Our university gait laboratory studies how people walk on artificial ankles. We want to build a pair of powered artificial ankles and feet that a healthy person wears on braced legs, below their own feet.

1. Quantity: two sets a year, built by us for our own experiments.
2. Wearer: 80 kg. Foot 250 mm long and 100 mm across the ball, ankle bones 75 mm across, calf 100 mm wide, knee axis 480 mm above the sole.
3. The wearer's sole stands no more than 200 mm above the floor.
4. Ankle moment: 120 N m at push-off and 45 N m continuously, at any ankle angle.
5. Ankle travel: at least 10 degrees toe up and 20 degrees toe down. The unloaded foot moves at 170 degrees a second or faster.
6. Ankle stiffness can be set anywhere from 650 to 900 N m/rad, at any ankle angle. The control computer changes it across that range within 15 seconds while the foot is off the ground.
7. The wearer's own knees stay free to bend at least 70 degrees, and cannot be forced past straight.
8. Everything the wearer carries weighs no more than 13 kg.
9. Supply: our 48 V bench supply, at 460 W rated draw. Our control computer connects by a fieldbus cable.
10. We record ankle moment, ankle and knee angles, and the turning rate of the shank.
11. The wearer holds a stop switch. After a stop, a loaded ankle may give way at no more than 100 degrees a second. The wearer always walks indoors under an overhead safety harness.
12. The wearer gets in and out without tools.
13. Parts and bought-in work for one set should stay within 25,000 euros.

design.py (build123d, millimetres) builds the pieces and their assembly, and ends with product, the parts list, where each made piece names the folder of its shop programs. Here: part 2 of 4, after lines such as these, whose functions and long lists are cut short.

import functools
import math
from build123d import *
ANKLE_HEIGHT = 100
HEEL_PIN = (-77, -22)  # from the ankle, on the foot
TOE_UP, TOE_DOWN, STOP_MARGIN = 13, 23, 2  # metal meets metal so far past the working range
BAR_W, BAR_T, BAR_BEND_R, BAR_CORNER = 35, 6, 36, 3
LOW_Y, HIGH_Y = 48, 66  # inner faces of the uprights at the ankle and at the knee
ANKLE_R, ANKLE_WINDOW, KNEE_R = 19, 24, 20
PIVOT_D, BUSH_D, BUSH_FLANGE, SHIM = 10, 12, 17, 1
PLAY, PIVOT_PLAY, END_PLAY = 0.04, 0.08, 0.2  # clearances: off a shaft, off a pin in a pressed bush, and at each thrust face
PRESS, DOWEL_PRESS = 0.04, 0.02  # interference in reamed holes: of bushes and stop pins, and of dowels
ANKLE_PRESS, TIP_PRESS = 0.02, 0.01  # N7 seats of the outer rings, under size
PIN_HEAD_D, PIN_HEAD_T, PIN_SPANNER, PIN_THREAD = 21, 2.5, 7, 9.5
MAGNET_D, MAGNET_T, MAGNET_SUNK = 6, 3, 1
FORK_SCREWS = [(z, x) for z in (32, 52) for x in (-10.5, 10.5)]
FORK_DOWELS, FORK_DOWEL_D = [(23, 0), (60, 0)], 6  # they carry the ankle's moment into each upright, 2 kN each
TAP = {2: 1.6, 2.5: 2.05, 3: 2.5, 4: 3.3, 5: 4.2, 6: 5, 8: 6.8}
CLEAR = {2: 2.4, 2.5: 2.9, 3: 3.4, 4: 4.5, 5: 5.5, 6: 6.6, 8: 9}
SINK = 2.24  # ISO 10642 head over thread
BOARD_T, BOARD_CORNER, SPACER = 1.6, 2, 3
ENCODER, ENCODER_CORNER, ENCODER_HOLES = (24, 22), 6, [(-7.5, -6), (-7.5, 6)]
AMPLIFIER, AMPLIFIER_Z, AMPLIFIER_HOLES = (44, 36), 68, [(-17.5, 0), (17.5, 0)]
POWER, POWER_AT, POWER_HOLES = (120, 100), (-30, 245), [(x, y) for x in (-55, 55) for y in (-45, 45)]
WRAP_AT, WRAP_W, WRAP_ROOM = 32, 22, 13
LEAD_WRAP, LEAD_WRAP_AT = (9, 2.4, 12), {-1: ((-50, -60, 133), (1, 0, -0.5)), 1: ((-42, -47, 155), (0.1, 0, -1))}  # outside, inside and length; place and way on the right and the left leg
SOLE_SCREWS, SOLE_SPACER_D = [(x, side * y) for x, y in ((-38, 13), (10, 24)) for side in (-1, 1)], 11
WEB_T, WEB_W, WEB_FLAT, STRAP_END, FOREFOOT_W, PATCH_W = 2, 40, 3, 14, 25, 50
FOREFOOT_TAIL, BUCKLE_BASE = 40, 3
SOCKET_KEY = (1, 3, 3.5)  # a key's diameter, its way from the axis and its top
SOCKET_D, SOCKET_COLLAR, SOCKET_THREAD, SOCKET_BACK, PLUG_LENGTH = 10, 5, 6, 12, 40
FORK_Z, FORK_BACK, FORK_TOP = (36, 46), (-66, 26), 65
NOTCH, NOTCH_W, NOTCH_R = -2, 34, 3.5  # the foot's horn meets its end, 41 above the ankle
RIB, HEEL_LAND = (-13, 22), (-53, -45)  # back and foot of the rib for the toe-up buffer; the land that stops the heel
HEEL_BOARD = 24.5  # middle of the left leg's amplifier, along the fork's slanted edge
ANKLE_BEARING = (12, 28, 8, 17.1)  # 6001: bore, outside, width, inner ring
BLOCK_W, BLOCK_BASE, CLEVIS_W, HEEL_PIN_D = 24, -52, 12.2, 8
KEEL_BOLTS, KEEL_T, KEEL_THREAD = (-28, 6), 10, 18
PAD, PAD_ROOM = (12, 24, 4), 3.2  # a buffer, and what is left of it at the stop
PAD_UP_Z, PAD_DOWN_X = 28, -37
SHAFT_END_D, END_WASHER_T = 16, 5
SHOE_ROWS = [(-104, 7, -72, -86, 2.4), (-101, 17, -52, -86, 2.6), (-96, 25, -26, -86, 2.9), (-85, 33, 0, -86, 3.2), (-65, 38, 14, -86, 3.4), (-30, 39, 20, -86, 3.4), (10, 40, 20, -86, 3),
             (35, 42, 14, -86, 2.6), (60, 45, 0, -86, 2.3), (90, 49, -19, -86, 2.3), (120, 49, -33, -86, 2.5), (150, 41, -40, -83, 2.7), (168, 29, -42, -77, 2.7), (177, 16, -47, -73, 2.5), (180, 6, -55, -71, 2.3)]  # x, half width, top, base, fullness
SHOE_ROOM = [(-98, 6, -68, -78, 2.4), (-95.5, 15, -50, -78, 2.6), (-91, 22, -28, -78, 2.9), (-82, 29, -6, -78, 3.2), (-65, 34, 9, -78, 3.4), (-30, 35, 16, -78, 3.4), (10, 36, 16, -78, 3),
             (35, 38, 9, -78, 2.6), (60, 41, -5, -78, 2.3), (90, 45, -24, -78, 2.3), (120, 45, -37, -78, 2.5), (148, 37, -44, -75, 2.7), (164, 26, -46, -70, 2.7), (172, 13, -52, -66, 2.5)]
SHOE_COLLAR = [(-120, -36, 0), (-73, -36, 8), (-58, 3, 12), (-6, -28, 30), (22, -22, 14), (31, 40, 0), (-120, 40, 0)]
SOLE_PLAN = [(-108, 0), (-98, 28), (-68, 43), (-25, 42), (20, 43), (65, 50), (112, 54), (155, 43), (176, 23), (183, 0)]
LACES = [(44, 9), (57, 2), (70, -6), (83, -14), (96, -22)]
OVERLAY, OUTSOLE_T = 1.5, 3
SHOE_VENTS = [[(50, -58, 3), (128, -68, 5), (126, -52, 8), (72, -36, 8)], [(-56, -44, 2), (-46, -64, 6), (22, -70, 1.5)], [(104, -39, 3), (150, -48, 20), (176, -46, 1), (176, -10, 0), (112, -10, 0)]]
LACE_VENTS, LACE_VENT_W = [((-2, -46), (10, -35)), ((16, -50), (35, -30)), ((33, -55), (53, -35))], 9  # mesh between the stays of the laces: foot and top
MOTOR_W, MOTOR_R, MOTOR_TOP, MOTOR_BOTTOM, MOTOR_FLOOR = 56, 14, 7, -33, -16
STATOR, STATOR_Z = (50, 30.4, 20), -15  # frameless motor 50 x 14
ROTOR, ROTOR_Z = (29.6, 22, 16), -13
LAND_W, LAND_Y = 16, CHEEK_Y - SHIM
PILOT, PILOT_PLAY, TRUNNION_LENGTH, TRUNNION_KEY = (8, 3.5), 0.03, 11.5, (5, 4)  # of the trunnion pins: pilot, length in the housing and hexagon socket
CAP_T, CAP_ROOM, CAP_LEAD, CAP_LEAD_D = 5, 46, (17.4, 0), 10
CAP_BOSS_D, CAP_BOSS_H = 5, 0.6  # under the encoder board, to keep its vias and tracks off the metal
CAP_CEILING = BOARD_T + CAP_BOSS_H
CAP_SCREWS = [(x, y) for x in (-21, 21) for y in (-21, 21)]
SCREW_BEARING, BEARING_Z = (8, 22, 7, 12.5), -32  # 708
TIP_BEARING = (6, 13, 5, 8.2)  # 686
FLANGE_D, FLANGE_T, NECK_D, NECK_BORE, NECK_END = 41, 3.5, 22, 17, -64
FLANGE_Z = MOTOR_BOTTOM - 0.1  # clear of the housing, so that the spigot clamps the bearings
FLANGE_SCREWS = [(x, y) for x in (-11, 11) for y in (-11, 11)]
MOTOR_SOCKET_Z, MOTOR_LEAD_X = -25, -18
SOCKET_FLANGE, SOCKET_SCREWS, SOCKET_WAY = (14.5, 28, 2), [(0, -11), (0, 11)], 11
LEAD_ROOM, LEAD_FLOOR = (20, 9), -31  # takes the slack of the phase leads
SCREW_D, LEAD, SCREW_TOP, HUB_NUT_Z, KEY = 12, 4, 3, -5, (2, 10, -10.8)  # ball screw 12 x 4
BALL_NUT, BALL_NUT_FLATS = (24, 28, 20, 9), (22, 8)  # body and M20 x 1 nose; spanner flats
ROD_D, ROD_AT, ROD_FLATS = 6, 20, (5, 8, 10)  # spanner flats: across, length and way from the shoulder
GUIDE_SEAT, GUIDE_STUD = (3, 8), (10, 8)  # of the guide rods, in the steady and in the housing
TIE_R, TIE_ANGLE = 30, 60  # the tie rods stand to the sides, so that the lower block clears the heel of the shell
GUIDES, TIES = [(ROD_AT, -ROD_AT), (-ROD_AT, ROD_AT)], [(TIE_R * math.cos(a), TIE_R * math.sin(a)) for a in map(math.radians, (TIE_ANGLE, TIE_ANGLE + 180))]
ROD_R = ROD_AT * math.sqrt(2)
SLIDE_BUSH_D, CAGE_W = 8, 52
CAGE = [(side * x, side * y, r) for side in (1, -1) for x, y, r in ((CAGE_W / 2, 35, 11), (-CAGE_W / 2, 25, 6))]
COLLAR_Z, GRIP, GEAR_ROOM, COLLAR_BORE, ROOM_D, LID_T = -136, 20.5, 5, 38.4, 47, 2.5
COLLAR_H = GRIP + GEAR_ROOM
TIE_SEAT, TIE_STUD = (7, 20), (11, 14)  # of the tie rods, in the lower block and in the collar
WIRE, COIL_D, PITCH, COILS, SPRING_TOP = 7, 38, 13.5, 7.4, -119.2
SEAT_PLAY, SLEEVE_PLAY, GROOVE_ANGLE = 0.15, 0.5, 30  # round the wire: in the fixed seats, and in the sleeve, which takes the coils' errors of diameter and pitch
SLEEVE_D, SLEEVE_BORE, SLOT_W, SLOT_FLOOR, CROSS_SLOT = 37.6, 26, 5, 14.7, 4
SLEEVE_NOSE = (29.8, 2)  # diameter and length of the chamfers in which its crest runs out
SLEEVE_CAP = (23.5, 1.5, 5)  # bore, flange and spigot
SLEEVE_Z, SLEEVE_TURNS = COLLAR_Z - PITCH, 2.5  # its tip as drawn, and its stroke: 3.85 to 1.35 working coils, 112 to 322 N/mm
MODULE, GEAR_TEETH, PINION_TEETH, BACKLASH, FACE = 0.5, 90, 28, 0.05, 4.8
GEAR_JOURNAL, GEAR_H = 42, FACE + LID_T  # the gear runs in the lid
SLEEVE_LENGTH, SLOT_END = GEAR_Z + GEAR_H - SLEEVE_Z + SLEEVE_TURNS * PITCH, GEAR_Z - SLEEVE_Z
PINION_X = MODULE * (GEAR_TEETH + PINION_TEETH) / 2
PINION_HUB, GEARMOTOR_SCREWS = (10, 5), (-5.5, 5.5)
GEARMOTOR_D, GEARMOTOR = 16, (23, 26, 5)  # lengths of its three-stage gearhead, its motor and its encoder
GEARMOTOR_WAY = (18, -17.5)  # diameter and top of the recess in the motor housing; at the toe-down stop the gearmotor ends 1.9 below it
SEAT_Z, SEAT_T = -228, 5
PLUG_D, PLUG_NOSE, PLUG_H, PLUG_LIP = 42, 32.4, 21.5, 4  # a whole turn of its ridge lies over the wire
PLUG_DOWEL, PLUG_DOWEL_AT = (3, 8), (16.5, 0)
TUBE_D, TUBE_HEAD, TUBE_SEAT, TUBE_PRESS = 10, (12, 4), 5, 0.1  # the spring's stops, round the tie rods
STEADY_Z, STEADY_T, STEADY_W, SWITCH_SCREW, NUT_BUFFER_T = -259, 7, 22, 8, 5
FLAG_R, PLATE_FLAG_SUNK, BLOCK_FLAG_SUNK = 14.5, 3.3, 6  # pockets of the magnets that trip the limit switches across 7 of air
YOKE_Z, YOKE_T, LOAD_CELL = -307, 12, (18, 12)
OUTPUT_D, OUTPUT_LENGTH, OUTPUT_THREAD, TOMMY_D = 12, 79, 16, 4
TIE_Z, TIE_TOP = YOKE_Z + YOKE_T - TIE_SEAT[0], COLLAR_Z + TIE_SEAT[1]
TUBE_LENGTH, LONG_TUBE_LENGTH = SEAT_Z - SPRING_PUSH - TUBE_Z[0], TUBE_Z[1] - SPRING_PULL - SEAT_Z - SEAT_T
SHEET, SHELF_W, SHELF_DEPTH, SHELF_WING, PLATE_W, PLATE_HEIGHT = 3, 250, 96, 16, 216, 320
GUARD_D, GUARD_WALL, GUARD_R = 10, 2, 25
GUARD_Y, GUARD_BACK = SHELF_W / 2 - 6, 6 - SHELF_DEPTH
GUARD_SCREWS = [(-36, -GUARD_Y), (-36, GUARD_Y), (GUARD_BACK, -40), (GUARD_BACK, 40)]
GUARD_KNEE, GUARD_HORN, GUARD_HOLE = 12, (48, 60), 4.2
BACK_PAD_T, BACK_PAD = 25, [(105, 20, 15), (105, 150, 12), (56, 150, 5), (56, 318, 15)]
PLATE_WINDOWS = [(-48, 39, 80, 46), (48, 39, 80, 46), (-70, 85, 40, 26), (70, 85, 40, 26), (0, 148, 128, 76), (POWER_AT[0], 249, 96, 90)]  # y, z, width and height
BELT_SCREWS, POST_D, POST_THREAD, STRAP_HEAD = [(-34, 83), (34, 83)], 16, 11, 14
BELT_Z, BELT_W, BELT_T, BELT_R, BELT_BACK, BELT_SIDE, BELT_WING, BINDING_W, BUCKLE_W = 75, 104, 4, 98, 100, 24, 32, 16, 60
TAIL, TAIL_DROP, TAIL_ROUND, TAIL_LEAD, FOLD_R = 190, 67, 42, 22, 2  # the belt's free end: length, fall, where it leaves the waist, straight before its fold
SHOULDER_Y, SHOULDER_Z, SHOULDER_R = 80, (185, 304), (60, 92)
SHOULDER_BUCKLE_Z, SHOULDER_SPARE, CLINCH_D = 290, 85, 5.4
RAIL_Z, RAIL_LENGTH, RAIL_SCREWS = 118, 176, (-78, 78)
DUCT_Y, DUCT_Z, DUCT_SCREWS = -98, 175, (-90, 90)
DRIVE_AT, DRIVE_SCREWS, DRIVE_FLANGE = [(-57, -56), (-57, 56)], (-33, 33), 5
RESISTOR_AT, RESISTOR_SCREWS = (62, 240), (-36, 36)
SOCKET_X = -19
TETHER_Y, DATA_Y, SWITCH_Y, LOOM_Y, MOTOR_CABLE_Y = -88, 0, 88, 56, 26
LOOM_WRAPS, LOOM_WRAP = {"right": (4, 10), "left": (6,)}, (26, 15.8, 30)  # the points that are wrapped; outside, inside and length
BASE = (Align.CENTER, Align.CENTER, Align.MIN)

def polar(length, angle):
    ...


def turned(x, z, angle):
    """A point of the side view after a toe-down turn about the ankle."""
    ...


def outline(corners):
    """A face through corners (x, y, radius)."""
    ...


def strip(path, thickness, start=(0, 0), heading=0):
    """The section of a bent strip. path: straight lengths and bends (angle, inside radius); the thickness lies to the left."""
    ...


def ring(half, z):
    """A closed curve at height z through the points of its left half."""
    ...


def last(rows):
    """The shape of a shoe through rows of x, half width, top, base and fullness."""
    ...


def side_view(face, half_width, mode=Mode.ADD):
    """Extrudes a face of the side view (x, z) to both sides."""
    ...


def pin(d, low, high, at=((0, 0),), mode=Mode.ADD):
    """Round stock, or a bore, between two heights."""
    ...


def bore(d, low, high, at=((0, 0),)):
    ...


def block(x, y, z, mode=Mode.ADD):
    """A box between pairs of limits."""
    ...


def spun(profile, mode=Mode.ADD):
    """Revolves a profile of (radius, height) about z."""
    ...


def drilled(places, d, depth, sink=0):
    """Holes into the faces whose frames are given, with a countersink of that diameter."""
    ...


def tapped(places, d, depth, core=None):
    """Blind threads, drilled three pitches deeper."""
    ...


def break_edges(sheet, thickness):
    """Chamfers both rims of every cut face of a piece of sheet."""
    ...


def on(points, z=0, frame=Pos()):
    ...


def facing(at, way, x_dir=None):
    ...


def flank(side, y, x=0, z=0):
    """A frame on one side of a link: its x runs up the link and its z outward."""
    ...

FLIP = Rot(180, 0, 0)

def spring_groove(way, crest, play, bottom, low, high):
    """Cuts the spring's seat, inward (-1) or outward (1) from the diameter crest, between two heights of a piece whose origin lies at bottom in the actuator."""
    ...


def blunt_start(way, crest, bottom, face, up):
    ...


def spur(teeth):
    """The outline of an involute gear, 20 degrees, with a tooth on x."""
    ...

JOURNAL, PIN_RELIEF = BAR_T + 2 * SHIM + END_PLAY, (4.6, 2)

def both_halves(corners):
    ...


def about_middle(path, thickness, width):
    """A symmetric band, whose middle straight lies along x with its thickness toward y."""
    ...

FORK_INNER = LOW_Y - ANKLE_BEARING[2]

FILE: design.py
FORK_HOLES = [flank(side, LOW_Y, x, z) for side in (-1, 1) for z, x in FORK_SCREWS]
FORK_PINS = [flank(side, LOW_Y, x, z) for side in (-1, 1) for z, x in FORK_DOWELS]
FORK_POCKET = (-22, 18, 52, 6)  # middle, length, width, depth
FORK_EDGE = Vector(FORK_BACK[0] + ANKLE_R, LOW_Y - FORK_BACK[1]).normalized()
HEEL_FACE = facing(Vector(-ANKLE_R, -LOW_Y, sum(FORK_Z) / 2) + FORK_EDGE * HEEL_BOARD, FORK_EDGE.rotate(Axis.Z, 90), -FORK_EDGE)
STOP_W, HEEL_BOARD_THREAD = BLOCK_W + 2, 7


def fork_outline(corner=NOTCH_R):
    return both_halves([(*FORK_BACK, 10), (-ANKLE_R, LOW_Y, 0), (ANKLE_R, LOW_Y, 0), (ANKLE_R, NOTCH_W / 2, 0), (NOTCH, NOTCH_W / 2, corner)])


def make_ankle_fork():
    with BuildPart() as fork:
        with BuildSketch(Plane.XY.offset(FORK_Z[0])):
            add(fork_outline())
        extrude(amount=FORK_Z[1] - FORK_Z[0])
        for side in (-1, 1):
            block((-ANKLE_R, ANKLE_R), (side * FORK_INNER, side * LOW_Y), (0, FORK_TOP))
            with Locations(flank(side, FORK_INNER)):
                Cylinder(ANKLE_R, ANKLE_BEARING[2], align=BASE)
        block((RIB[0], NOTCH - PAD_ROOM), (-STOP_W / 2, STOP_W / 2), (RIB[1], FORK_Z[0]))
        block(HEEL_LAND, (-STOP_W / 2, STOP_W / 2), (FORK_Z[0] - PAD_ROOM, FORK_Z[0]))
        with BuildSketch(Plane.XY.offset(FORK_Z[1])):
            with Locations((FORK_POCKET[0], 0)):
                RectangleRounded(*FORK_POCKET[1:3], 6.5)
        extrude(amount=-FORK_POCKET[3], mode=Mode.SUBTRACT)
        drilled([flank(side, LOW_Y) for side in (-1, 1)], ANKLE_BEARING[1] - ANKLE_PRESS, ANKLE_BEARING[2], ANKLE_BEARING[1] + 0.8)
        drilled(FORK_HOLES, 5, ANKLE_BEARING[2])
        drilled(FORK_PINS, FORK_DOWEL_D - DOWEL_PRESS, ANKLE_BEARING[2], FORK_DOWEL_D + 0.6)
        tapped(on(AMPLIFIER_HOLES, 0, HEEL_FACE), 3, HEEL_BOARD_THREAD)
        bore(5, *FORK_Z, SOLE_SCREWS)
    return fork.part


# At each end of the travel a buffer touches first and gives a fifth; then the foot block lies on the fork, and carries the wearer with the drive off.
STOP_UP, STOP_DOWN = TOE_UP + STOP_MARGIN, TOE_DOWN + STOP_MARGIN
HORN_TOP, HORN_T, BOSS_Z = FORK_Z[1] - 0.5, 9, FORK_Z[0] - PAD_ROOM
CLEVIS_END = HEEL_PIN[0] + 15
PADS = [Rot(0, STOP_UP, 0) * facing((NOTCH, 0, PAD_UP_Z), (-1, 0, 0), (0, 0, 1)), Rot(0, -STOP_DOWN, 0) * Pos(PAD_DOWN_X, 0, BOSS_Z)]
FOOT_BLOCK = [(-40, BLOCK_BASE, 5), (20, BLOCK_BASE, 2), (20, -42, 8), (14, -16, 20), (*turned(NOTCH + 17, 14, STOP_UP), 40), (*turned(NOTCH + HORN_T, HORN_TOP, STOP_UP), 5), (*turned(NOTCH, HORN_TOP, STOP_UP), 0.5),
              (*turned(NOTCH, 14, STOP_UP), 5.5), (-26, 7, 10), (*turned(PAD_DOWN_X + 7, BOSS_Z, -STOP_DOWN), 1), (*turned(HEEL_LAND[0] + 1, BOSS_Z, -STOP_DOWN), 1), (-63, -12, 5.5), (-87, -12, 9.5), (-87, -30, 9), (-46, -35, 12)]
FOOT_WINDOWS = [[(-56, -23, 6), (-8, -23, 6), (-16, -1, 6), (-32, -1, 6), (-52, 4, 6)], [(-19, -46, 5.5), (-3, -46, 5.5), (-3, -29, 5.5), (-19, -29, 5.5)]]


def make_foot_block():
    with BuildPart() as foot:
        side_view(outline(FOOT_BLOCK), BLOCK_W / 2)
        for window in FOOT_WINDOWS:
            side_view(outline(window), BLOCK_W / 2, Mode.SUBTRACT)
        block((CLEVIS_END - 30, CLEVIS_END), (-CLEVIS_W / 2, CLEVIS_W / 2), (BLOCK_BASE, -BLOCK_BASE), Mode.SUBTRACT)
        for side in (-1, 1):
            drilled([flank(side, BLOCK_W / 2)], ANKLE_BEARING[0], BLOCK_W, ANKLE_BEARING[0] + 0.8)
            drilled([flank(side, BLOCK_W / 2, *HEEL_PIN)], HEEL_PIN_D, BLOCK_W, HEEL_PIN_D + 0.8)
        tapped([Pos(x, 0, BLOCK_BASE) * FLIP for x in KEEL_BOLTS], 8, KEEL_THREAD)
    return foot.part


def make_buffer():
    with BuildPart() as buffer:
        with BuildSketch():
            RectangleRounded(*PAD[:2], 2)
        extrude(amount=PAD[2])
    return buffer.part


SHAFT_HEAD = BAR_T + SHIM + PIN_HEAD_T
SHAFT_LENGTH, SHAFT_THREAD = 2 * LOW_Y - 0.5, 13


def make_ankle_shaft():
    r = ANKLE_BEARING[0] / 2 - 0.01  # g6 once it is plated
    with BuildPart() as shaft:
        spun([(0, -SHAFT_LENGTH), (r - 0.6, -SHAFT_LENGTH), (r, 0.6 - SHAFT_LENGTH), (r, 0), (SHAFT_END_D / 2, 0), (SHAFT_END_D / 2, SHAFT_HEAD - 0.5), (SHAFT_END_D / 2 - 0.5, SHAFT_HEAD), (0, SHAFT_HEAD)])
        bore(MAGNET_D + 0.1, SHAFT_HEAD - MAGNET_SUNK, SHAFT_HEAD)
        tapped([Pos(0, 0, -SHAFT_LENGTH) * FLIP], 6, SHAFT_THREAD)
    return shaft.part


def bushing(outside, inside, length, edge=0.3):
    r, i = outside / 2, inside / 2
    with BuildPart() as tube:
        spun([(i + edge, 0), (r - edge, 0), (r, edge), (r, length - edge), (r - edge, length), (i + edge, length), (i, length - edge), (i, edge)])
    return tube.part


def make_ankle_spacer():
    return bushing(SHAFT_END_D, ANKLE_BEARING[0] + 0.2, FORK_INNER - BLOCK_W / 2)


def make_end_washer():
    r = SHAFT_END_D / 2
    with BuildPart() as washer:
        spun([(0, 0), (r, 0), (r, END_WASHER_T - 0.3), (r - 0.3, END_WASHER_T), (0, END_WASHER_T)])
        drilled([Pos(0, 0, END_WASHER_T)], CLEAR[6], END_WASHER_T, 6 * SINK)
    return washer.part


HEEL_GROOVE, HEEL_CLIP, CLIP_T = -BLOCK_W - 0.9, (6, 12), 0.7  # DIN 6799 6


def make_heel_pin():
    r, end = (HEEL_PIN_D - PLAY) / 2, HEEL_GROOVE - 2
    with BuildPart() as heel_pin:
        spun([(0, end), (r - 0.6, end), (r, end + 0.6), (r, HEEL_GROOVE), (HEEL_CLIP[0] / 2, HEEL_GROOVE), (HEEL_CLIP[0] / 2, HEEL_GROOVE + CLIP_T + 0.1), (r, HEEL_GROOVE + CLIP_T + 0.1), (r, 0), (6, 0), (6, 1.5), (5.5, 2), (0, 2)])
    return heel_pin.part


# Actuator

LAND_Z = MOTOR_TOP - LAND_W
TRUNNIONS = [flank(side, LAND_Y) for side in (-1, 1)]
MOTOR_SOCKET = facing((-MOTOR_W / 2, 0, MOTOR_SOCKET_Z), (-1, 0, 0), (0, 0, -1))
BEARING_TOP = BEARING_Z + 2 * SCREW_BEARING[2]
SHOULDER_D, WINDING_D = 19, 47
GUIDE_Z, GUIDE_TOP = STEADY_Z + STEADY_T - GUIDE_SEAT[0], MOTOR_BOTTOM + GUIDE_SEAT[1]
PILOT_SEAT = (PILOT[0], PILOT[1] + 0.5)
HOUSING_THREADS = (7.5, 8, 9.5, 5)  # depths for the cap, the bearing cap, the guide rods and the socket


def make_motor_housing():
    half, land = MOTOR_W / 2, LAND_W / 2
    with BuildPart() as housing:
        with BuildSketch(Plane.XY.offset(MOTOR_BOTTOM)):
            RectangleRounded(MOTOR_W, MOTOR_W, MOTOR_R)
        extrude(amount=LAND_Z - MOTOR_BOTTOM)
        with BuildSketch(Plane.XY.offset(LAND_Z)):
            add(both_halves([(half, half, MOTOR_R), (land, half, 5.5), (land, LAND_Y, 1), (-land, LAND_Y, 1), (-land, half, 5.5), (-half, half, MOTOR_R)]))
        extrude(amount=LAND_W)
        drilled([Pos(0, 0, MOTOR_TOP)], STATOR[0], MOTOR_TOP - STATOR_Z, STATOR[0] + 0.8)
        bore(WINDING_D, MOTOR_FLOOR, STATOR_Z)
        bore(SHOULDER_D, BEARING_TOP, MOTOR_FLOOR)
        drilled([Pos(0, 0, MOTOR_BOTTOM) * FLIP], SCREW_BEARING[1], BEARING_TOP - MOTOR_BOTTOM, SCREW_BEARING[1] + 0.8)
        tapped(on(CAP_SCREWS, MOTOR_TOP), 3, HOUSING_THREADS[0])
        tapped([p * FLIP for p in on(FLANGE_SCREWS, MOTOR_BOTTOM)], 3, HOUSING_THREADS[1])
        drilled([p * FLIP for p in on(GUIDES, MOTOR_BOTTOM)], ROD_D + 0.05, GUIDE_SEAT[1], ROD_D + 0.7)
        tapped([p * FLIP for p in on(GUIDES, GUIDE_TOP)], 4, HOUSING_THREADS[2])
        drilled(TRUNNIONS, 6, LAND_Y - STATOR[0] / 2 + 1)
        drilled(TRUNNIONS, *PILOT_SEAT, PILOT[0] + 0.4)
        bore(GEARMOTOR_WAY[0], MOTOR_BOTTOM, GEARMOTOR_WAY[1], [(PINION_X, 0)])
        # The stator's leads are drawn out through the socket's hole, joined outside, and folded back into their room
        with BuildSketch(Plane.XY.offset(LEAD_FLOOR)):
            with Locations((MOTOR_LEAD_X, 0)):
                SlotOverall(*LEAD_ROOM, rotation=90)
        extrude(amount=MOTOR_FLOOR - LEAD_FLOOR, mode=Mode.SUBTRACT)
        drilled([MOTOR_SOCKET], SOCKET_WAY, half + MOTOR_LEAD_X, SOCKET_WAY + 0.6)
        tapped(on(SOCKET_SCREWS, 0, MOTOR_SOCKET), 2.5, HOUSING_THREADS[3])
    return housing.part


def make_trunnion_pin():
    """Its pilot takes half the actuator's force, 990 N, into the housing; its thread, tightened to 7 N m, only holds it home."""
    r, top, pilot, neck = (PIVOT_D - PIVOT_PLAY) / 2, JOURNAL + PIN_HEAD_T, (PILOT[0] - PILOT_PLAY) / 2, PIN_RELIEF[0] / 2
    with BuildPart() as trunnion:
        spun([(0, -TRUNNION_LENGTH), (2.4, -TRUNNION_LENGTH), (3, 0.6 - TRUNNION_LENGTH), (3, -PILOT[1] - PIN_RELIEF[1]), (neck, -PILOT[1] - PIN_RELIEF[1]), (neck, -PILOT[1]), (pilot - 0.3, -PILOT[1]), (pilot, 0.3 - PILOT[1]),
              (pilot, 0), (r, 0), (r, JOURNAL), (PIN_HEAD_D / 2, JOURNAL), (PIN_HEAD_D / 2, top - 0.8), (PIN_HEAD_D / 2 - 0.8, top), (0, top)])
        bore(TRUNNION_KEY[0], top - TRUNNION_KEY[1] - 1, top)
        hexagon(TRUNNION_KEY[0], top - TRUNNION_KEY[1], top, Mode.SUBTRACT)
    return trunnion.part


CAP_SPIGOT = MOTOR_TOP - STATOR_Z - STATOR[2] - 0.3


def make_motor_cap():
    with BuildPart() as cap:
        with BuildSketch():
            RectangleRounded(MOTOR_W, MOTOR_W, MOTOR_R)
        extrude(amount=CAP_T)
        pin(STATOR[0] - 0.1, -CAP_SPIGOT, 0)
        bore(CAP_ROOM, -CAP_SPIGOT, CAP_CEILING)
        pin(CAP_BOSS_D, BOARD_T, CAP_CEILING, ENCODER_HOLES)
        drilled(on(CAP_SCREWS, CAP_T), CLEAR[3], CAP_T, 3 * SINK)
        bore(2, BOARD_T, CAP_T, ENCODER_HOLES)
        bore(CAP_LEAD_D, CAP_CEILING, CAP_T, [CAP_LEAD])
    return cap.part


def make_bearing_cap():
    spigot, neck, end = BEARING_Z - FLANGE_Z, NECK_D / 2, NECK_END - FLANGE_Z
    r = (SCREW_BEARING[1] - PLAY) / 2
    with BuildPart() as cap:
        spun([(NECK_BORE / 2 + 0.3, end), (neck - 1, end), (neck, end + 1), (neck, -FLANGE_T), (FLANGE_D / 2 - 0.3, -FLANGE_T), (FLANGE_D / 2, 0.3 - FLANGE_T), (FLANGE_D / 2, 0), (r, 0), (r, spigot - 0.3), (r - 0.3, spigot),
              (SHOULDER_D / 2, spigot), (SHOULDER_D / 2, -1), (NECK_BORE / 2, -1), (NECK_BORE / 2, end + 0.3)])
        drilled([p * FLIP for p in on(FLANGE_SCREWS, -FLANGE_T)], CLEAR[3], FLANGE_T, 3 * SINK)
    return cap.part


def make_rotor_hub():
    r, inside, top = (ROTOR[1] - PLAY) / 2, SCREW_BEARING[0] / 2, ROTOR_Z + ROTOR[2]
    with BuildPart() as hub:
        spun([(inside + 0.3, BEARING_TOP), (6.2, BEARING_TOP), (6.2, ROTOR_Z - 1.5), (12.5, ROTOR_Z - 1.5), (12.5, ROTOR_Z), (r, ROTOR_Z), (r, top - 0.4), (r - 0.4, top), (9.5, top), (9.5, HUB_NUT_Z), (inside, HUB_NUT_Z), (inside, BEARING_TOP + 0.3)])
        block((0, inside + 1), (-KEY[0] / 2, KEY[0] / 2), (BEARING_TOP, HUB_NUT_Z), Mode.SUBTRACT)
    return hub.part


STUD_RELIEF = (3, 1.5)


def stud(z, way, length):
    """The profile of a rod's M4 end, from the axis to its shoulder at z."""
    return [(0, z + way * length), (1.55, z + way * length), (2, z + way * (length - 0.45)), (2, z + way * STUD_RELIEF[1]), (STUD_RELIEF[0] / 2, z + way * STUD_RELIEF[1]), (STUD_RELIEF[0] / 2, z), (ROD_D / 2 - 0.3, z), (ROD_D / 2, z - way * 0.3)]


GUIDE_LENGTH, TIE_LENGTH = GUIDE_TOP - GUIDE_Z, TIE_TOP - TIE_Z


GUIDE_FLATS, TIE_FLATS = GUIDE_LENGTH - ROD_FLATS[2] - ROD_FLATS[1], ROD_FLATS[2]


def spanner_flats(across, low, length):
    for side in (-1, 1):
        block((-across, across), (side * across / 2, side * across), (low, low + length), Mode.SUBTRACT)


def make_guide_rod():
    with BuildPart() as rod:
        spun(stud(0, -1, GUIDE_STUD[0]) + stud(GUIDE_LENGTH, 1, GUIDE_STUD[1])[::-1])
        spanner_flats(ROD_FLATS[0], GUIDE_FLATS, ROD_FLATS[1])
    return rod.part


def make_tie_rod():
    with BuildPart() as rod:
        spun(stud(0, -1, TIE_STUD[0]) + stud(TIE_LENGTH, 1, TIE_STUD[1])[::-1])
        spanner_flats(ROD_FLATS[0], TIE_FLATS, ROD_FLATS[1])
    return rod.part


TUBE_BORE = ROD_D + 0.3


def stop_tube(length):
    """Ends the spring's travel: its head meets the nut plate, and its foot stands in the lower block or the collar."""
    r, inside, head, neck = (TUBE_D + TUBE_PRESS) / 2, TUBE_BORE / 2, TUBE_HEAD[0] / 2, length - TUBE_HEAD[1]
    with BuildPart() as stop:
        spun([(inside + 0.3, 0), (r - 0.4, 0), (r, 0.4), (r, neck), (head, neck), (head, length), (inside + 0.3, length), (inside, length - 0.3), (inside, 0.3)])
    return stop.part


def make_stop_tube():
    return stop_tube(TUBE_LENGTH)


def make_long_stop_tube():
    """Stands in the collar, and stops the spring before its coils close at the soft end."""
    return stop_tube(LONG_TUBE_LENGTH)


def cross_bar(rod, end, width):
    return both_halves([(rod + end, end, end - 1), (12, width / 2, 6), (-12, width / 2, 6), (-rod - end, end, end - 1)])


STEADY_BORE, STUD_HOLE, SWITCH_THREAD = 11.5, 4.1, 5
ROD_PAIR, TIE_PAIR = [(-ROD_R, 0), (ROD_R, 0)], [(-TIE_R, 0), (TIE_R, 0)]
PLATE_FLAG, BLOCK_FLAG = Pos(polar(FLAG_R, 45)) * FLIP, Pos(-FLAG_R, 0, YOKE_T)
SWITCH_HOLES = [Rot(0, 0, a) * facing((SWITCH_SCREW, STEADY_W / 2, STEADY_T / 2), (0, 1, 0), (1, 0, 0)) for a in (0, 180)]


def steady_outline():
    return cross_bar(ROD_R, ROD_D, STEADY_W)


def make_steady():
    with BuildPart() as steady:
        extrude(steady_outline(), STEADY_T)
        drilled([Pos(0, 0, STEADY_T)], TIP_BEARING[1] - TIP_PRESS, TIP_BEARING[2], TIP_BEARING[1] + 0.6)
        bore(STEADY_BORE, 0, STEADY_T)
        bore(CLEAR[4], 0, STEADY_T, ROD_PAIR)
        drilled(on(ROD_PAIR, STEADY_T), ROD_D + 0.05, GUIDE_SEAT[0], ROD_D + 0.7)
        tapped(SWITCH_HOLES, 2.5, SWITCH_THREAD)
    return steady.part


def make_nut_buffer():
    """Lies on the steady and stops the nut plate if it overruns its limit switch."""
    with BuildPart() as buffer:
        extrude(steady_outline(), NUT_BUFFER_T)
        bore(SCREW_D + 3, 0, NUT_BUFFER_T)
        bore(ROD_D + 0.4, 0, NUT_BUFFER_T, ROD_PAIR)
    return buffer.part


def make_lower_block():
    with BuildPart() as yoke:
        extrude(cross_bar(TIE_R, TUBE_D / 2 + 2, 20), YOKE_T)
        bore(8, 0, YOKE_T)
        bore(CLEAR[4], 0, YOKE_T, TIE_PAIR)
        drilled(on(TIE_PAIR, YOKE_T), ROD_D + 0.1, TIE_SEAT[0])
        drilled(on(TIE_PAIR, YOKE_T), TUBE_D, TUBE_SEAT, TUBE_D + 0.6)
        drilled([BLOCK_FLAG], MAGNET_D + 0.1, BLOCK_FLAG_SUNK)
    return yoke.part


def make_nut_plate():
    with BuildPart() as plate:
        extrude(outline(CAGE), SEAT_T)
        bore(BALL_NUT[2], 0, SEAT_T)
        drilled(on(GUIDES + TIES, SEAT_T), SLIDE_BUSH_D, SEAT_T, SLIDE_BUSH_D + 0.6)
        drilled(on([PLUG_DOWEL_AT], SEAT_T), PLUG_DOWEL[0] - DOWEL_PRESS, SEAT_T, PLUG_DOWEL[0] + 0.6)
        drilled([PLATE_FLAG], MAGNET_D + 0.1, PLATE_FLAG_SUNK)
    return plate.part


PLUG_DOWEL_HOLE = (PLUG_DOWEL[0] + 0.1, PLUG_DOWEL[1] / 2 + 0.3)
PLUG_RUNOUT = (-1, PLUG_D, SEAT_Z + SEAT_T, 0, -1)


def make_spring_plug():
    with BuildPart() as plug:
        spun([(0, 0), (PLUG_D / 2, 0), (PLUG_D / 2, PLUG_H - SLEEVE_NOSE[1]), (PLUG_NOSE / 2, PLUG_H), (0, PLUG_H)])
        spring_groove(-1, PLUG_D, SEAT_PLAY, SEAT_Z + SEAT_T, 0, PLUG_H)
        blunt_start(*PLUG_RUNOUT)
        bore(BALL_NUT[2] + 0.2, 0, PLUG_H)
        drilled([Pos(0, 0, PLUG_H)], BALL_NUT[0] + 0.1, PLUG_H - PLUG_LIP, BALL_NUT[0] + 0.9)
        drilled([Pos(*PLUG_DOWEL_AT) * FLIP], *PLUG_DOWEL_HOLE)
    return plug.part

def make_spring():
    """Right-hand coils with open ends, gripped in grooves so that it pulls and pushes; chrome-silicon wire, stress-relieved, shot-peened and preset, to EN 15800 grade 1."""
    coils = Wire([Edge.make_helix(PITCH, PITCH * COILS, COIL_D / 2)])
    with BuildPart() as spring:
        with BuildSketch(Plane(coils @ 0, z_dir=(0, 1, 0))):
            Circle(WIRE / 2)
        sweep(path=coils, is_frenet=True)
    return spring.part


def collar_outline():
    nose = [(PINION_X + 10, 7, 6.5), (CAGE_W / 2, 15, 6.5)]
    return outline([*nose, *CAGE, *((x, -y, r) for x, y, r in nose[::-1])])


SPRING_SCREW = facing((-CAGE_W / 2, 0, SPRING_TOP - PITCH / 2 - COLLAR_Z), (-1, 0, 0))
PINION_ROOM = (16.5, PINION_HUB[0] + 1, PINION_HUB[1] + 0.5)
UPPER_RUNOUT, LOWER_RUNOUT = (1, COLLAR_BORE, COLLAR_Z, GRIP, 1), (1, COLLAR_BORE, COLLAR_Z, 0, -1)


def make_collar():
    with BuildPart() as collar:
        extrude(collar_outline(), COLLAR_H)
        bore(COLLAR_BORE, 0, COLLAR_H)
        bore(ROOM_D, GRIP, COLLAR_H)
        spring_groove(1, COLLAR_BORE, SEAT_PLAY, COLLAR_Z, 0, GRIP)
        blunt_start(*UPPER_RUNOUT)
        blunt_start(*LOWER_RUNOUT)
        bore(PINION_ROOM[0], GRIP, COLLAR_H, [(PINION_X, 0)])
        bore(PINION_ROOM[1], GRIP - PINION_ROOM[2], GRIP, [(PINION_X, 0)])
        bore(SLIDE_BUSH_D, 0, COLLAR_H, GUIDES)
        bore(STUD_HOLE, 0, COLLAR_H, TIES)
        drilled([p * FLIP for p in on(TIES)], ROD_D + 0.1, TIE_SEAT[1])
        drilled([p * FLIP for p in on(TIES)], TUBE_D, TUBE_SEAT, TUBE_D + 0.6)
        drilled([SPRING_SCREW], 3, 5)
    return collar.part


def make_collar_lid():
    """Carries both the sleeve gear and the gearmotor, and so sets their centre distance."""
    with BuildPart() as lid:
        extrude(collar_outline(), LID_T)
        drilled([FLIP], GEAR_JOURNAL, LID_T, GEAR_JOURNAL + 0.6)
        bore(ROD_D + 1, 0, LID_T, GUIDES)
        bore(STUD_HOLE, 0, LID_T, TIES)  # close holes, which centre it on the spring
        bore(6, 0, LID_T, [(PINION_X, 0)])
        drilled([Pos(PINION_X, y, 0) * FLIP for y in GEARMOTOR_SCREWS], CLEAR[2], LID_T, 2 * SINK)
    return lid.part


def make_sleeve():
    """Screws into the spring; the coils that lie in its groove carry no load. Its two keyways cross the groove half a pitch apart, so that one key always bears."""
    with BuildPart() as sleeve:
        r, nose, run = SLEEVE_D / 2, SLEEVE_NOSE[0] / 2, SLEEVE_NOSE[1]
        spun([(0, 0), (nose, 0), (r, run), (r, SLEEVE_LENGTH - run), (nose, SLEEVE_LENGTH), (0, SLEEVE_LENGTH)])
        spring_groove(-1, SLEEVE_D, SLEEVE_PLAY, SLEEVE_Z, 0, SLEEVE_LENGTH)
        drilled([Pos(0, 0, SLEEVE_LENGTH)], SLEEVE_BORE, SLEEVE_LENGTH, SLEEVE_BORE + 1)
        block((-SLOT_W / 2, SLOT_W / 2), (SLOT_FLOOR, SLEEVE_D), (0, SLEEVE_LENGTH), Mode.SUBTRACT)
        block((-SLOT_W / 2, SLOT_W / 2), (-SLEEVE_D, -SLOT_FLOOR), (SLOT_END, SLEEVE_LENGTH), Mode.SUBTRACT)
        block((-SLEEVE_D, SLEEVE_D), (-SLEEVE_D, -SLOT_FLOOR), (SLOT_END, SLOT_END + CROSS_SLOT), Mode.SUBTRACT)  # its lower face stops the soft end
    return sleeve.part


def make_sleeve_cap():
    """Stops the stiff end of the sleeve's stroke, on the gear's keys."""
    (inside, flange, spigot), r = SLEEVE_CAP, (SLEEVE_BORE - PLAY) / 2
    with BuildPart() as cap:
        spun([(inside / 2, -spigot), (r - 0.3, -spigot), (r, 0.3 - spigot), (r, 0), (SLEEVE_D / 2, 0), (SLEEVE_D / 2, flange), (inside / 2, flange)])
    return cap.part


GEAR_BORE, GEAR_KEY, KEY_RELIEF = SLEEVE_D + 0.1, (SLOT_W - 0.2, SLOT_FLOOR + 0.2), (2.5, 3.3, 17.8)  # keys: width and tip; reliefs: diameter and place
KEY_RELIEFS = [(x * KEY_RELIEF[1], y * KEY_RELIEF[2]) for x in (-1, 1) for y in (-1, 1)]


def keyed_bore():
    with BuildSketch() as keyed:
        Circle(GEAR_BORE / 2)
        with PolarLocations(GEAR_KEY[1], 2, 90):
            Rectangle(10, GEAR_KEY[0], align=(Align.MIN, Align.CENTER), mode=Mode.SUBTRACT)
    return keyed.sketch


def make_sleeve_gear():
    with BuildPart() as gear:
        extrude(spur(GEAR_TEETH), FACE)
        pin(GEAR_JOURNAL - PLAY, FACE, GEAR_H)
        extrude(keyed_bore(), GEAR_H, mode=Mode.SUBTRACT)
        bore(KEY_RELIEF[0], 0, GEAR_H, KEY_RELIEFS)
    return gear.part


PINION_SCREW = facing((PINION_HUB[0] / 2, 0, -PINION_HUB[1] / 2), (1, 0, 0))


def make_pinion():
    with BuildPart() as pinion:
        extrude(spur(PINION_TEETH), FACE)
        pin(PINION_HUB[0], -PINION_HUB[1], 0)
        bore(3, -PINION_HUB[1], FACE)
        drilled([PINION_SCREW], 2.5, PINION_HUB[0] / 2)
    return pinion.part


TOMMY_HOLE = facing((OUTPUT_D / 2, 0, OUTPUT_LENGTH / 2), (1, 0, 0))


def make_output_rod():
    r = OUTPUT_D / 2
    with BuildPart() as rod:
        spun([(0, 0), (r - 0.3, 0), (r, 0.3), (r, OUTPUT_LENGTH - 0.3), (r - 0.3, OUTPUT_LENGTH), (0, OUTPUT_LENGTH)])
        bore(TAP[8], 0, OUTPUT_LENGTH)
        drilled([FLIP, Pos(0, 0, OUTPUT_LENGTH)], 8, OUTPUT_THREAD)
        drilled([TOMMY_HOLE], TOMMY_D, OUTPUT_D)  # for the bar that holds it while it is tightened
    return rod.part


# Pack

SHELF_PATH = [SHELF_DEPTH - SHEET, (90, SHEET), PLATE_HEIGHT - SHEET]
SHELF_EDGE, PLATE_CORNER = [(-SHELF_WING, SHELF_W / 2, 5), (-SHELF_DEPTH, SHELF_W / 2, GUARD_R + 6)], 10
SHELF_HOLES = GUARD_SCREWS + [(x, y + dy) for x, y in DRIVE_AT for dy in DRIVE_SCREWS]
SOCKET_HOLES = [(20.4, [(SOCKET_X, y) for y in (TETHER_Y, -LOOM_Y, LOOM_Y)]), (12.4, [(SOCKET_X, y) for y in (DATA_Y, SWITCH_Y, -MOTOR_CABLE_Y, MOTOR_CABLE_Y)])]
SHOULDER_SCREWS = [(side * SHOULDER_Y, z) for side in (-1, 1) for z in SHOULDER_Z]
PLATE_THREADS = [*((POWER_AT[0] - x, POWER_AT[1] + y) for x, y in POWER_HOLES), *((y, RAIL_Z) for y in RAIL_SCREWS),
                 *((DUCT_Y, DUCT_Z + z) for z in DUCT_SCREWS), *((RESISTOR_AT[0], RESISTOR_AT[1] + z) for z in RESISTOR_SCREWS)]


def on_plate(y, z, out=0):
    """A frame on the back plate: its y runs up and its z away from the wearer."""
    return facing((-out, y, z), (-1, 0, 0), (0, -1, 0))


PLATE_FRONT = facing((SHEET, 0, 0), (1, 0, 0), (0, 1, 0))


def plate_windows():
    with BuildSketch() as windows:
        for y, z, width, height in PLATE_WINDOWS:
            with Locations((y, z)):
                RectangleRounded(width, height, PLATE_CORNER)
    return windows.sketch


def make_shelf():
    with BuildPart() as shelf:
        side_view(strip(SHELF_PATH, SHEET, (-SHELF_DEPTH, -SHEET)), PLATE_W / 2)
        fillet(shelf.edges().filter_by(Axis.X).group_by(Axis.Z)[-1], PLATE_CORNER)
        block((-SHELF_DEPTH, -SHELF_WING), (-SHELF_W, SHELF_W), (-SHEET, 0), Mode.SUBTRACT)
        with BuildSketch():
            add(both_halves(SHELF_EDGE))
        extrude(amount=-SHEET)
        with BuildSketch(PLATE_FRONT):
            add(plate_windows())
        extrude(amount=-SHEET, mode=Mode.SUBTRACT)
        break_edges(shelf, SHEET)
        for d, points in [(CLEAR[4], SHELF_HOLES), *SOCKET_HOLES]:
            bore(d, -SHEET, 0, points)
        for d, points in ((3, PLATE_THREADS), (CLEAR[5], BELT_SCREWS), (CLINCH_D, SHOULDER_SCREWS)):
            drilled([on_plate(y, z) for y, z in points], d, SHEET)
    return shelf.part


HORN = polar(*GUARD_HORN)
GUARD_HALF = [(GUARD_KNEE + HORN.X, GUARD_Y, GUARD_D / 2 + HORN.Y), (GUARD_KNEE, GUARD_Y, GUARD_D / 2), (GUARD_BACK, GUARD_Y, GUARD_D / 2)]
GUARD = [(x, -y, z) for x, y, z in GUARD_HALF] + GUARD_HALF[::-1]


def make_shelf_guard():
    with BuildPart() as guard:
        with BuildLine() as run:
            FilletPolyline(*GUARD, radius=GUARD_R)
        with BuildSketch(Plane(GUARD[0], z_dir=Vector(GUARD[1]) - Vector(GUARD[0]))):
            Circle(GUARD_D / 2)
            Circle(GUARD_D / 2 - GUARD_WALL, mode=Mode.SUBTRACT)
        sweep(path=run.wire())
        bore(GUARD_HOLE, -1, GUARD_D + 1, GUARD_SCREWS)
    return guard.part


def make_back_pad():
    with BuildPart() as pad:
        extrude(outline([*BACK_PAD, *((-y, z, r) for y, z, r in BACK_PAD[::-1])]), BACK_PAD_T)
        bore(20, 0, BACK_PAD_T, BELT_SCREWS)
    return pad.part


def make_belt_post():
    """Screwed fast to the back plate; a second screw clamps the belt's webbing to its other end."""
    with BuildPart() as post:
        spun([(0, 0), (POST_D / 2 - 0.3, 0), (POST_D / 2, 0.3), (POST_D / 2, BACK_PAD_T - 0.3), (POST_D / 2 - 0.3, BACK_PAD_T), (0, BACK_PAD_T)])
        bore(TAP[5], 0, BACK_PAD_T)
        drilled([FLIP, Pos(0, 0, BACK_PAD_T)], 5, POST_THREAD)
    return post.part


def belt_path(radius, end):
    half = [(90, radius), BELT_SIDE, *end]
    return [*half[::-1], BELT_BACK, *half]


BELT_PAD_PATH = belt_path(BELT_R, [(BELT_WING, BELT_R), 10])
BINDING_PATH = belt_path(BELT_R + BELT_T, [(BELT_WING, BELT_R + BELT_T), 10])
BELT_OUTSIDE = BELT_R + BELT_T + WEB_T
BELT_WEB_W, BELT_WEB_Z = 32, BELT_SCREWS[0][1] - BELT_Z
# From the middle of the back: the left half ends in the buckle; the right half turns round the buckle's ladder bar, runs back, and hangs down from a slanting fold
WEBBING_LEFT = [BELT_BACK / 2, (90, BELT_R + BELT_T), BELT_SIDE, (90, BELT_R + BELT_T), (BELT_BACK - BUCKLE_W) / 2]
WEBBING_RIGHT = [*WEBBING_LEFT, (-180, FOLD_R), WEBBING_LEFT[-1], (TAIL_ROUND - 90, BELT_OUTSIDE + 2 * FOLD_R)]
FOLD_ANGLE, FOLD_K = (180 - TAIL_DROP) / 2, 0.38  # of the fold's line to the webbing; the layer that keeps its length
FOLD_LINE, FALL = Vector(1, 0, 0).rotate(Axis.Y, FOLD_ANGLE), Vector(-1, 0, 0).rotate(Axis.Y, -TAIL_DROP)
FOLD_LEAD = 2 * math.pi * (FOLD_R + FOLD_K * WEB_T) / math.tan(math.radians(FOLD_ANGLE))
FREE_END = Pos(BELT_BACK / 2, BELT_OUTSIDE + BELT_SIDE) * Rot(0, 0, TAIL_ROUND - 90) * Pos(0, BELT_OUTSIDE + 2 * FOLD_R)
SHOULDER_RISE, SHOULDER_FOLD, SHOULDER_BUCKLE_L = 80, 12, 30
SHOULDER_PATH = [STRAP_END + SHOULDER_RISE, (-180, SHOULDER_R[1]), SHOULDER_RISE + SHOULDER_Z[1] - SHOULDER_BUCKLE_Z + SHOULDER_BUCKLE_L / 2]
CHEST_X = 2 * (SHOULDER_R[1] + WEB_T)
PULL_PATH = [2 * STRAP_END, (90, SHOULDER_FOLD), CHEST_X - WEB_T - SHOULDER_FOLD - SHOULDER_R[0], (90, SHOULDER_R[0]),
             SHOULDER_BUCKLE_Z + SHOULDER_SPARE - SHOULDER_Z[0] + STRAP_END + SHOULDER_FOLD - SHOULDER_R[0]]


def belt_holes(d, thickness, z):
    drilled([facing((y, thickness, z), (0, 1, 0)) for y, _ in BELT_SCREWS], d, thickness)


def make_belt_pad():
    with BuildPart() as pad:
        add(about_middle(BELT_PAD_PATH, BELT_T, BELT_W))
        belt_holes(STRAP_HEAD + 1, BELT_T, BELT_WEB_Z)  # the heads of the belt screws lie below its face
    return pad.part


def make_belt_binding():
    return about_middle(BINDING_PATH, WEB_T, BINDING_W)


def free_end():
    """The end of the belt: it comes along x with its thickness toward y, and is folded outward over a slanting line."""
    half, line, lead, fall = BELT_WEB_W / 2, FOLD_LINE, FOLD_LEAD, FALL
    skew = half / math.tan(math.radians(FOLD_ANGLE))
    corners = [Vector(TAIL_LEAD + side * skew, y, -side * half) for side, y in ((-1, 0), (1, 0), (1, WEB_T), (-1, WEB_T))]
    axis = Plane((TAIL_LEAD, WEB_T + FOLD_R, 0), (0, -1, 0), line)
    start = [(axis.location * Pos(0, 0, lead / 2) * Rot(0, 0, 180) * axis.location.inverse() * Pos(p)).position for p in corners[:2]]
    with BuildPart(mode=Mode.PRIVATE) as webbing:
        extrude(Face(Wire.make_polygon([(0, 0, half), (0, 0, -half), corners[1], corners[0]])), WEB_T, dir=(0, 1, 0))
        add(Solid.sweep(Face(Wire.make_polygon(corners)), Wire([axis.from_local_coords(Edge.make_helix(lead, lead / 2, FOLD_R, lefthand=line.cross(Vector(0, -1, 0)).X < 0))]), is_frenet=True))
        extrude(Face(Wire.make_polygon([*start, start[1] + fall * (TAIL - skew), start[0] + fall * (TAIL + skew)])), WEB_T, dir=(0, -1, 0))
    return webbing.part


def make_belt_webbing():
    with BuildPart() as belt:
        with BuildSketch():
            add(strip(WEBBING_LEFT, WEB_T))
            mirror(about=Plane.YZ)
            add(strip(WEBBING_RIGHT, WEB_T))
        extrude(amount=BELT_WEB_W / 2, both=True)
        with Locations(FREE_END):
            add(free_end())
        belt_holes(CLEAR[5], WEB_T, 0)
    return belt.part


def harness(path, start, heading):
    with BuildPart() as webbing:
        side_view(strip(path, WEB_T, start, heading), WEB_W / 2)
        drilled([facing((WEB_T, 0, 0), (1, 0, 0))], CLEAR[4], WEB_T)
    return webbing.part


def make_shoulder_strap():
    """From the top of the back plate over the shoulder to its buckle."""
    return harness(SHOULDER_PATH, (WEB_T, -STRAP_END), 90)


def make_pull_strap():
    """From the back plate under the arm and through the shoulder buckle; its free end draws the pack tight."""
    return harness(PULL_PATH, (0, STRAP_END), -90)


# Standard parts

KEY_SIZE = {2: 1.5, 2.5: 2, 3: 2.5, 4: 3, 5: 4, 6: 5, 8: 6}


def hexagon(across_flats, low, high, mode=Mode.ADD):
    with BuildSketch(Plane.XY.offset(low)) as section:
        RegularPolygon(across_flats / 2, 6, major_radius=False)
    extrude(section.sketch, high - low, mode=mode)


def shank(d, length):
    return [(0, -length), (0.39 * d, -length), (d / 2, 0.11 * d - length)]


def cap_screw(d, length):
    head = {2: 3.8, 2.5: 4.5, 3: 5.5, 4: 7}[d] / 2
    with BuildPart() as screw:
        spun(shank(d, length) + [(d / 2, 0), (head, 0), (head, 0.9 * d), (head - 0.1 * d, d), (0, d)])
        hexagon(KEY_SIZE[d], 0.45 * d, d, Mode.SUBTRACT)
    return screw.part


def sunk_screw(d, length, head=None):
    r = (head or d * SINK) / 2
    with BuildPart() as screw:
        spun(shank(d, length) + [(d / 2, d / 2 - r), (r, 0), (0, 0)])
        hexagon(0.62 * d, -0.44 * d, 0, Mode.SUBTRACT)
    return screw.part


def dome_screw(d, length, head, height):
    with BuildPart() as screw:
        spun(shank(d, length) + [(d / 2, 0), (head / 2, 0), (head / 2, 0.15 * height), (0.44 * head, 0.48 * height), (0.33 * head, 0.8 * height), (0.2 * head, height), (0, height)])
        hexagon(0.62 * d, 0.4 * height, height, Mode.SUBTRACT)
    return screw.part


def set_screw(d, length):
    with BuildPart() as screw:
        spun(shank(d, length) + [(d / 2, 0), (0, 0)])
        hexagon(d / 2, -0.4 * length, 0, Mode.SUBTRACT)
    return screw.part


def nut(d, across_flats, height, collar=0):
    with BuildPart() as solid:
        hexagon(across_flats, 0, height)
        if collar:
            pin(across_flats - 0.5, height, height + collar)
        bore(d, 0, height + collar)
    return solid.part


def tube(outside, inside, length, z=0):
    with BuildPart() as solid:
        pin(outside, z, z + length)
        if inside:
            bore(inside, z, z + length)
    return solid.part


def dowel(d, length, edge):
    with BuildPart() as solid:
        spun([(0, 0), (d / 2 - edge, 0), (d / 2, edge), (d / 2, length - edge), (d / 2 - edge, length), (0, length)])
    return solid.part


def inner_ring(bearing):
    return tube(bearing[3], bearing[0], bearing[2])


def outer_ring(bearing):
    inside, outside, width, ring_d = bearing
    lip, race = (outside - 0.3 * (outside - inside)) / 2, ring_d / 2 + 0.1
    with BuildPart() as solid:
        spun([(lip, 0), (outside / 2, 0), (outside / 2, width), (lip, width), (lip, width - 0.3), (race, width - 0.3), (race, 0.3), (lip, 0.3)])
    return solid.part


def e_clip(groove, outside):
    with BuildPart() as clip:
        pin(outside, 0, CLIP_T)
        bore(groove, 0, CLIP_T)
        block((0, outside), (-0.42 * groove, 0.42 * groove), (0, CLIP_T), Mode.SUBTRACT)
    return clip.part


# Bought units

def make_ball_screw():
    r, tip, small = SCREW_BEARING[0] / 2, STEADY_Z + STEADY_T, TIP_BEARING[0] / 2 - 0.01
    with BuildPart() as screw:
        spun([(0, STEADY_Z + 1), (small - 0.4, STEADY_Z + 1), (small, STEADY_Z + 1.4), (small, tip + 0.5), (SCREW_D / 2 - 1, tip + 0.5), (SCREW_D / 2, tip + 1.5), (SCREW_D / 2, BEARING_Z), (r, BEARING_Z), (r, SCREW_TOP - 0.4), (r - 0.4, SCREW_TOP), (0, SCREW_TOP)])
        bore(MAGNET_D + 0.1, SCREW_TOP - MAGNET_SUNK, SCREW_TOP)
        block((r - 1.2, r), (-KEY[0] / 2, KEY[0] / 2), (KEY[2] - KEY[1] / 2, KEY[2] + KEY[1] / 2), Mode.SUBTRACT)
    return screw.part


def make_ball_nut():
    d, length, nose, nose_length = BALL_NUT
    with BuildPart() as solid:
        spun([(6.05, 0), (nose / 2 - 0.5, 0), (nose / 2, 0.5), (nose / 2, nose_length), (d / 2, nose_length), (d / 2, nose_length + length - 1), (d / 2 - 1, nose_length + length), (6.05, nose_length + length)])
        spanner_flats(BALL_NUT_FLATS[0], nose_length + length - BALL_NUT_FLATS[1], BALL_NUT_FLATS[1])
    return solid.part


def make_cable_bush():
    r, wall = CAP_LEAD_D / 2 - 0.05, CAP_T - CAP_CEILING + 0.05
    with BuildPart() as bush:
        spun([(r - 1, -wall - 1.2), (r - 0.2, -wall - 1.2), (r + 0.35, -wall), (r, -wall), (r, 0), (r + 1, 0), (r + 1, 0.8), (r - 0.6, 0.8), (r - 1, 0.4)])
        block((-0.5, 0.5), (0, CAP_LEAD_D), (-CAP_T, CAP_T), Mode.SUBTRACT)
    return bush.part


def make_key():
    with BuildPart() as key:
        Box(KEY[0], KEY[0], KEY[1])
    return key.part


def make_gearmotor():
    r, length = GEARMOTOR_D / 2, sum(GEARMOTOR)
    seams = [point for z in (GEARMOTOR[0], sum(GEARMOTOR[:2])) for point in ((r, z - 0.4), (r - 0.4, z), (r, z + 0.4))]
    with BuildPart() as motor:
        spun([(1.55, -1.5), (2.95, -1.5), (2.95, 0), (r, 0), *seams, (r, length - 0.5), (r - 0.5, length), (0, length), (0, 10), (1.55, 10)])
        bore(2, 0, 4, [(0, y) for y in GEARMOTOR_SCREWS])
    return motor.part


def make_gearmotor_shaft():
    with BuildPart() as shaft:
        pin(2.99, -12, 10)
        block((1, 2), (-2, 2), (-12, -3), Mode.SUBTRACT)
    return shaft.part


def make_load_cell():
    d, length = LOAD_CELL
    with BuildPart() as cell:
        spun(shank(8, length + 11) + [(4, -length), (d / 2 - 1, -length), (d / 2, 1 - length), (d / 2, -1), (d / 2 - 1, 0), (4, 0), (4, 10), (3.2, 11), (0, 11)])
        with Locations(facing((0, 0, -length / 2), (1, 0, 0))):
            Cylinder(2, d / 2 + 4, align=BASE)
    return cell.part


def make_rod_end():
    with BuildPart() as eye:
        with Locations(Rot(90, 0, 0)):
            Cylinder(11, 9)
        pin(8, 9, 42)
        Sphere(7.95, mode=Mode.SUBTRACT)
    return eye.part


def make_rod_end_ball():
    with BuildPart() as ball:
        Sphere(7.9)
        Box(20, 20, 12, mode=Mode.INTERSECT)
        bore(HEEL_PIN_D, -6, 6)
    return ball.part


def make_limit_switch():
    with BuildPart() as switch:
        block((-16, 3), (-3, 3), (0, 6))
        bore(CLEAR[2.5], 0, 6)
    return switch.part


KEEL = [(-90, -70, 2), (-46, BLOCK_BASE, 20), (28, BLOCK_BASE, 60), (112, -71, 90), (160, -62, 1), (160, -65, 1), (112, -76, 90), (26, BLOCK_BASE - KEEL_T, 60), (-44, BLOCK_BASE - KEEL_T, 20), (-88, -75, 2)]


@functools.cache
def keel_blank():
    with BuildPart() as keel:
        side_view(outline(KEEL), 40)
        with BuildSketch():
            add(both_halves([(-88, 17, 15), (20, 22, 100), (112, 32, 40), (158, 18, 16)]))
        extrude(amount=-ANKLE_HEIGHT, mode=Mode.INTERSECT)
    return keel.part


def make_keel():
    with BuildPart() as keel:
        add(keel_blank())
        drilled([Pos(x, 0, BLOCK_BASE - KEEL_T) * FLIP for x in KEEL_BOLTS], CLEAR[8], KEEL_T, 8 * SINK)
    return keel.part


@functools.cache
def shoe_room():
    return last(SHOE_ROOM)


def make_foot_cover():
    with BuildPart() as cover:
        add(shoe_room())
        side_view(outline([(-110, -90, 0), (190, -90, 0), (190, 10, 0), (45, 10, 0), (32, -48, 10), (-110, -48, 0)]), 60, Mode.INTERSECT)
        add(keel_blank(), mode=Mode.SUBTRACT)
        block((-75, 27), (-15, 15), (BLOCK_BASE - KEEL_T - 1, 0), Mode.SUBTRACT)
        bore(20, -ANKLE_HEIGHT, BLOCK_BASE, [(x, 0) for x in KEEL_BOLTS])
    return cover.part


def sole(low, high, grow):
    """The shoe's plan between two lines of its rocker: the lower given as a height above the tread, the upper as a function of the tread."""
    tread = lambda h: [(-115, -92 + h, 0), (-88, -ANKLE_HEIGHT + h, 60), (120, -ANKLE_HEIGHT + h, 150), (190, -72 + h, 0)]
    with BuildPart(mode=Mode.PRIVATE) as slab:
        add(Solid.make_loft([ring([(x + math.copysign(g, x) * (abs(x) > 90), y and y + g) for x, y in SOLE_PLAN], z) for z, g in ((-102, grow), (-45, grow - 5))]))
        side_view(outline(tread(low) + high(tread)), 70, Mode.INTERSECT)
    return slab.part


@functools.cache
def shoe_lining():
    return last([(x - math.copysign(OVERLAY, x) * (abs(x) > 90), half - OVERLAY, top - OVERLAY, base + 1, fullness) for x, half, top, base, fullness in SHOE_ROWS])


def make_shoe():
    """Midsole, overlays and laces."""
    with BuildPart() as shoe:
        add(last(SHOE_ROWS))
        for vent in SHOE_VENTS + [[(x + side * LACE_VENT_W / 2, z, 1.5) for (x, z), side in ((foot, -1), (foot, 1), (top, 1), (top, -1))] for foot, top in LACE_VENTS]:
            side_view(outline(vent), 70, Mode.SUBTRACT)
        add(sole(OUTSOLE_T, lambda tread: [(190, -54, 0), (120, -76, 150), (30, -76, 200), (-115, -68, 0)], 2.5))
        for k, (x, z) in enumerate(LACES):
            with Locations(Pos(x, 0, z) * Rot(0, 30, 0) * Rot(0, 0, 14 * (-1) ** k) * Pos(0, 0, -22) * Rot(0, -90, 0) * Rot(0, 0, -65)):
                Torus(25, 2.8, major_angle=130, align=None)
        add(shoe_lining(), mode=Mode.SUBTRACT)
        side_view(outline([(x, z - 3, r) for x, z, r in SHOE_COLLAR]), 70, Mode.SUBTRACT)
    return shoe.part


def make_shoe_mesh():
    """The mesh bootee with its padded collar and tongue."""
    with BuildPart() as mesh:
        add(shoe_lining())
        add(shoe_room(), mode=Mode.SUBTRACT)
        side_view(outline(SHOE_COLLAR), 70, Mode.SUBTRACT)
        with BuildSketch(Pos(37, 0, 22) * Rot(0, 72, 0)):
            RectangleRounded(30, 38, 13)
        extrude(amount=-6)
    return mesh.part


def make_outsole():
    return sole(0, lambda tread: tread(OUTSOLE_T)[::-1], 3)


def make_buckle():
    # Frame, cam lever and wire bail are drawn closed, as one
    half, cam_z = FOREFOOT_W / 2 + 0.3, BUCKLE_BASE + WEB_T - 0.1
    with BuildPart() as buckle:
        block((-12, 12), (-half, half), (0, BUCKLE_BASE))
        for side in (-1, 1):
            block((-12, 12), (side * half, side * (half + 1.5)), (0, 10))
        block((6, 11), (-half, half), (cam_z, 9))  # the cam pinches the webbing
        with Locations(Pos(20, 0, 6.9) * Rot(0, 8, 0)):
            Box(22, 17, 1.5)
        with BuildLine() as bail:
            FilletPolyline(*((x, side * (half + 1.5), 7.5) for x, side in ((-8, -1), (-28, -1), (-28, 1), (-8, 1))), radius=8)
        with BuildSketch(Plane(bail.wire() @ 0, z_dir=bail.wire() % 0)):
            Circle(1.25)
        sweep(path=bail.wire())
        drilled([Pos(0, 0, BUCKLE_BASE)], CLEAR[4], BUCKLE_BASE, 4 * SINK)
    return buckle.part


def make_upright_wrap():
    with BuildPart() as wrap:
        with BuildSketch(Plane.YZ):
            with Locations((0, WRAP_ROOM / 2)):
                RectangleRounded(BAR_W + 3, WRAP_ROOM + 3, 2)
                Rectangle(BAR_W, WRAP_ROOM, mode=Mode.SUBTRACT)
        extrude(amount=WRAP_W / 2, both=True)
    return wrap.part


def make_loom_wrap():
    return tube(*LOOM_WRAP, -LOOM_WRAP[2] / 2)


def make_lead_wrap():
    return tube(*LEAD_WRAP, -LEAD_WRAP[2] / 2)


def keys(keying):
    return [tuple(polar(SOCKET_KEY[1], angle))[:2] for angle in (0, keying)]


def keyways(keying):
    bore(SOCKET_KEY[0] + 0.2, 1, SOCKET_KEY[2] + 0.3, keys(keying))


def socket(d, back, inside, keying):
    """A panel socket on its thread d; the plug screws in from +z."""
    with BuildPart() as solid:
        pin(d + 2.5, 0, SOCKET_COLLAR)
        pin(d, -SOCKET_THREAD, 0)
        pin(d - 1.4, -back, -SOCKET_THREAD)
        bore(inside, 0.8, SOCKET_COLLAR)
        pin(SOCKET_KEY[0], 0.8, SOCKET_KEY[2], keys(keying))
    return solid.part
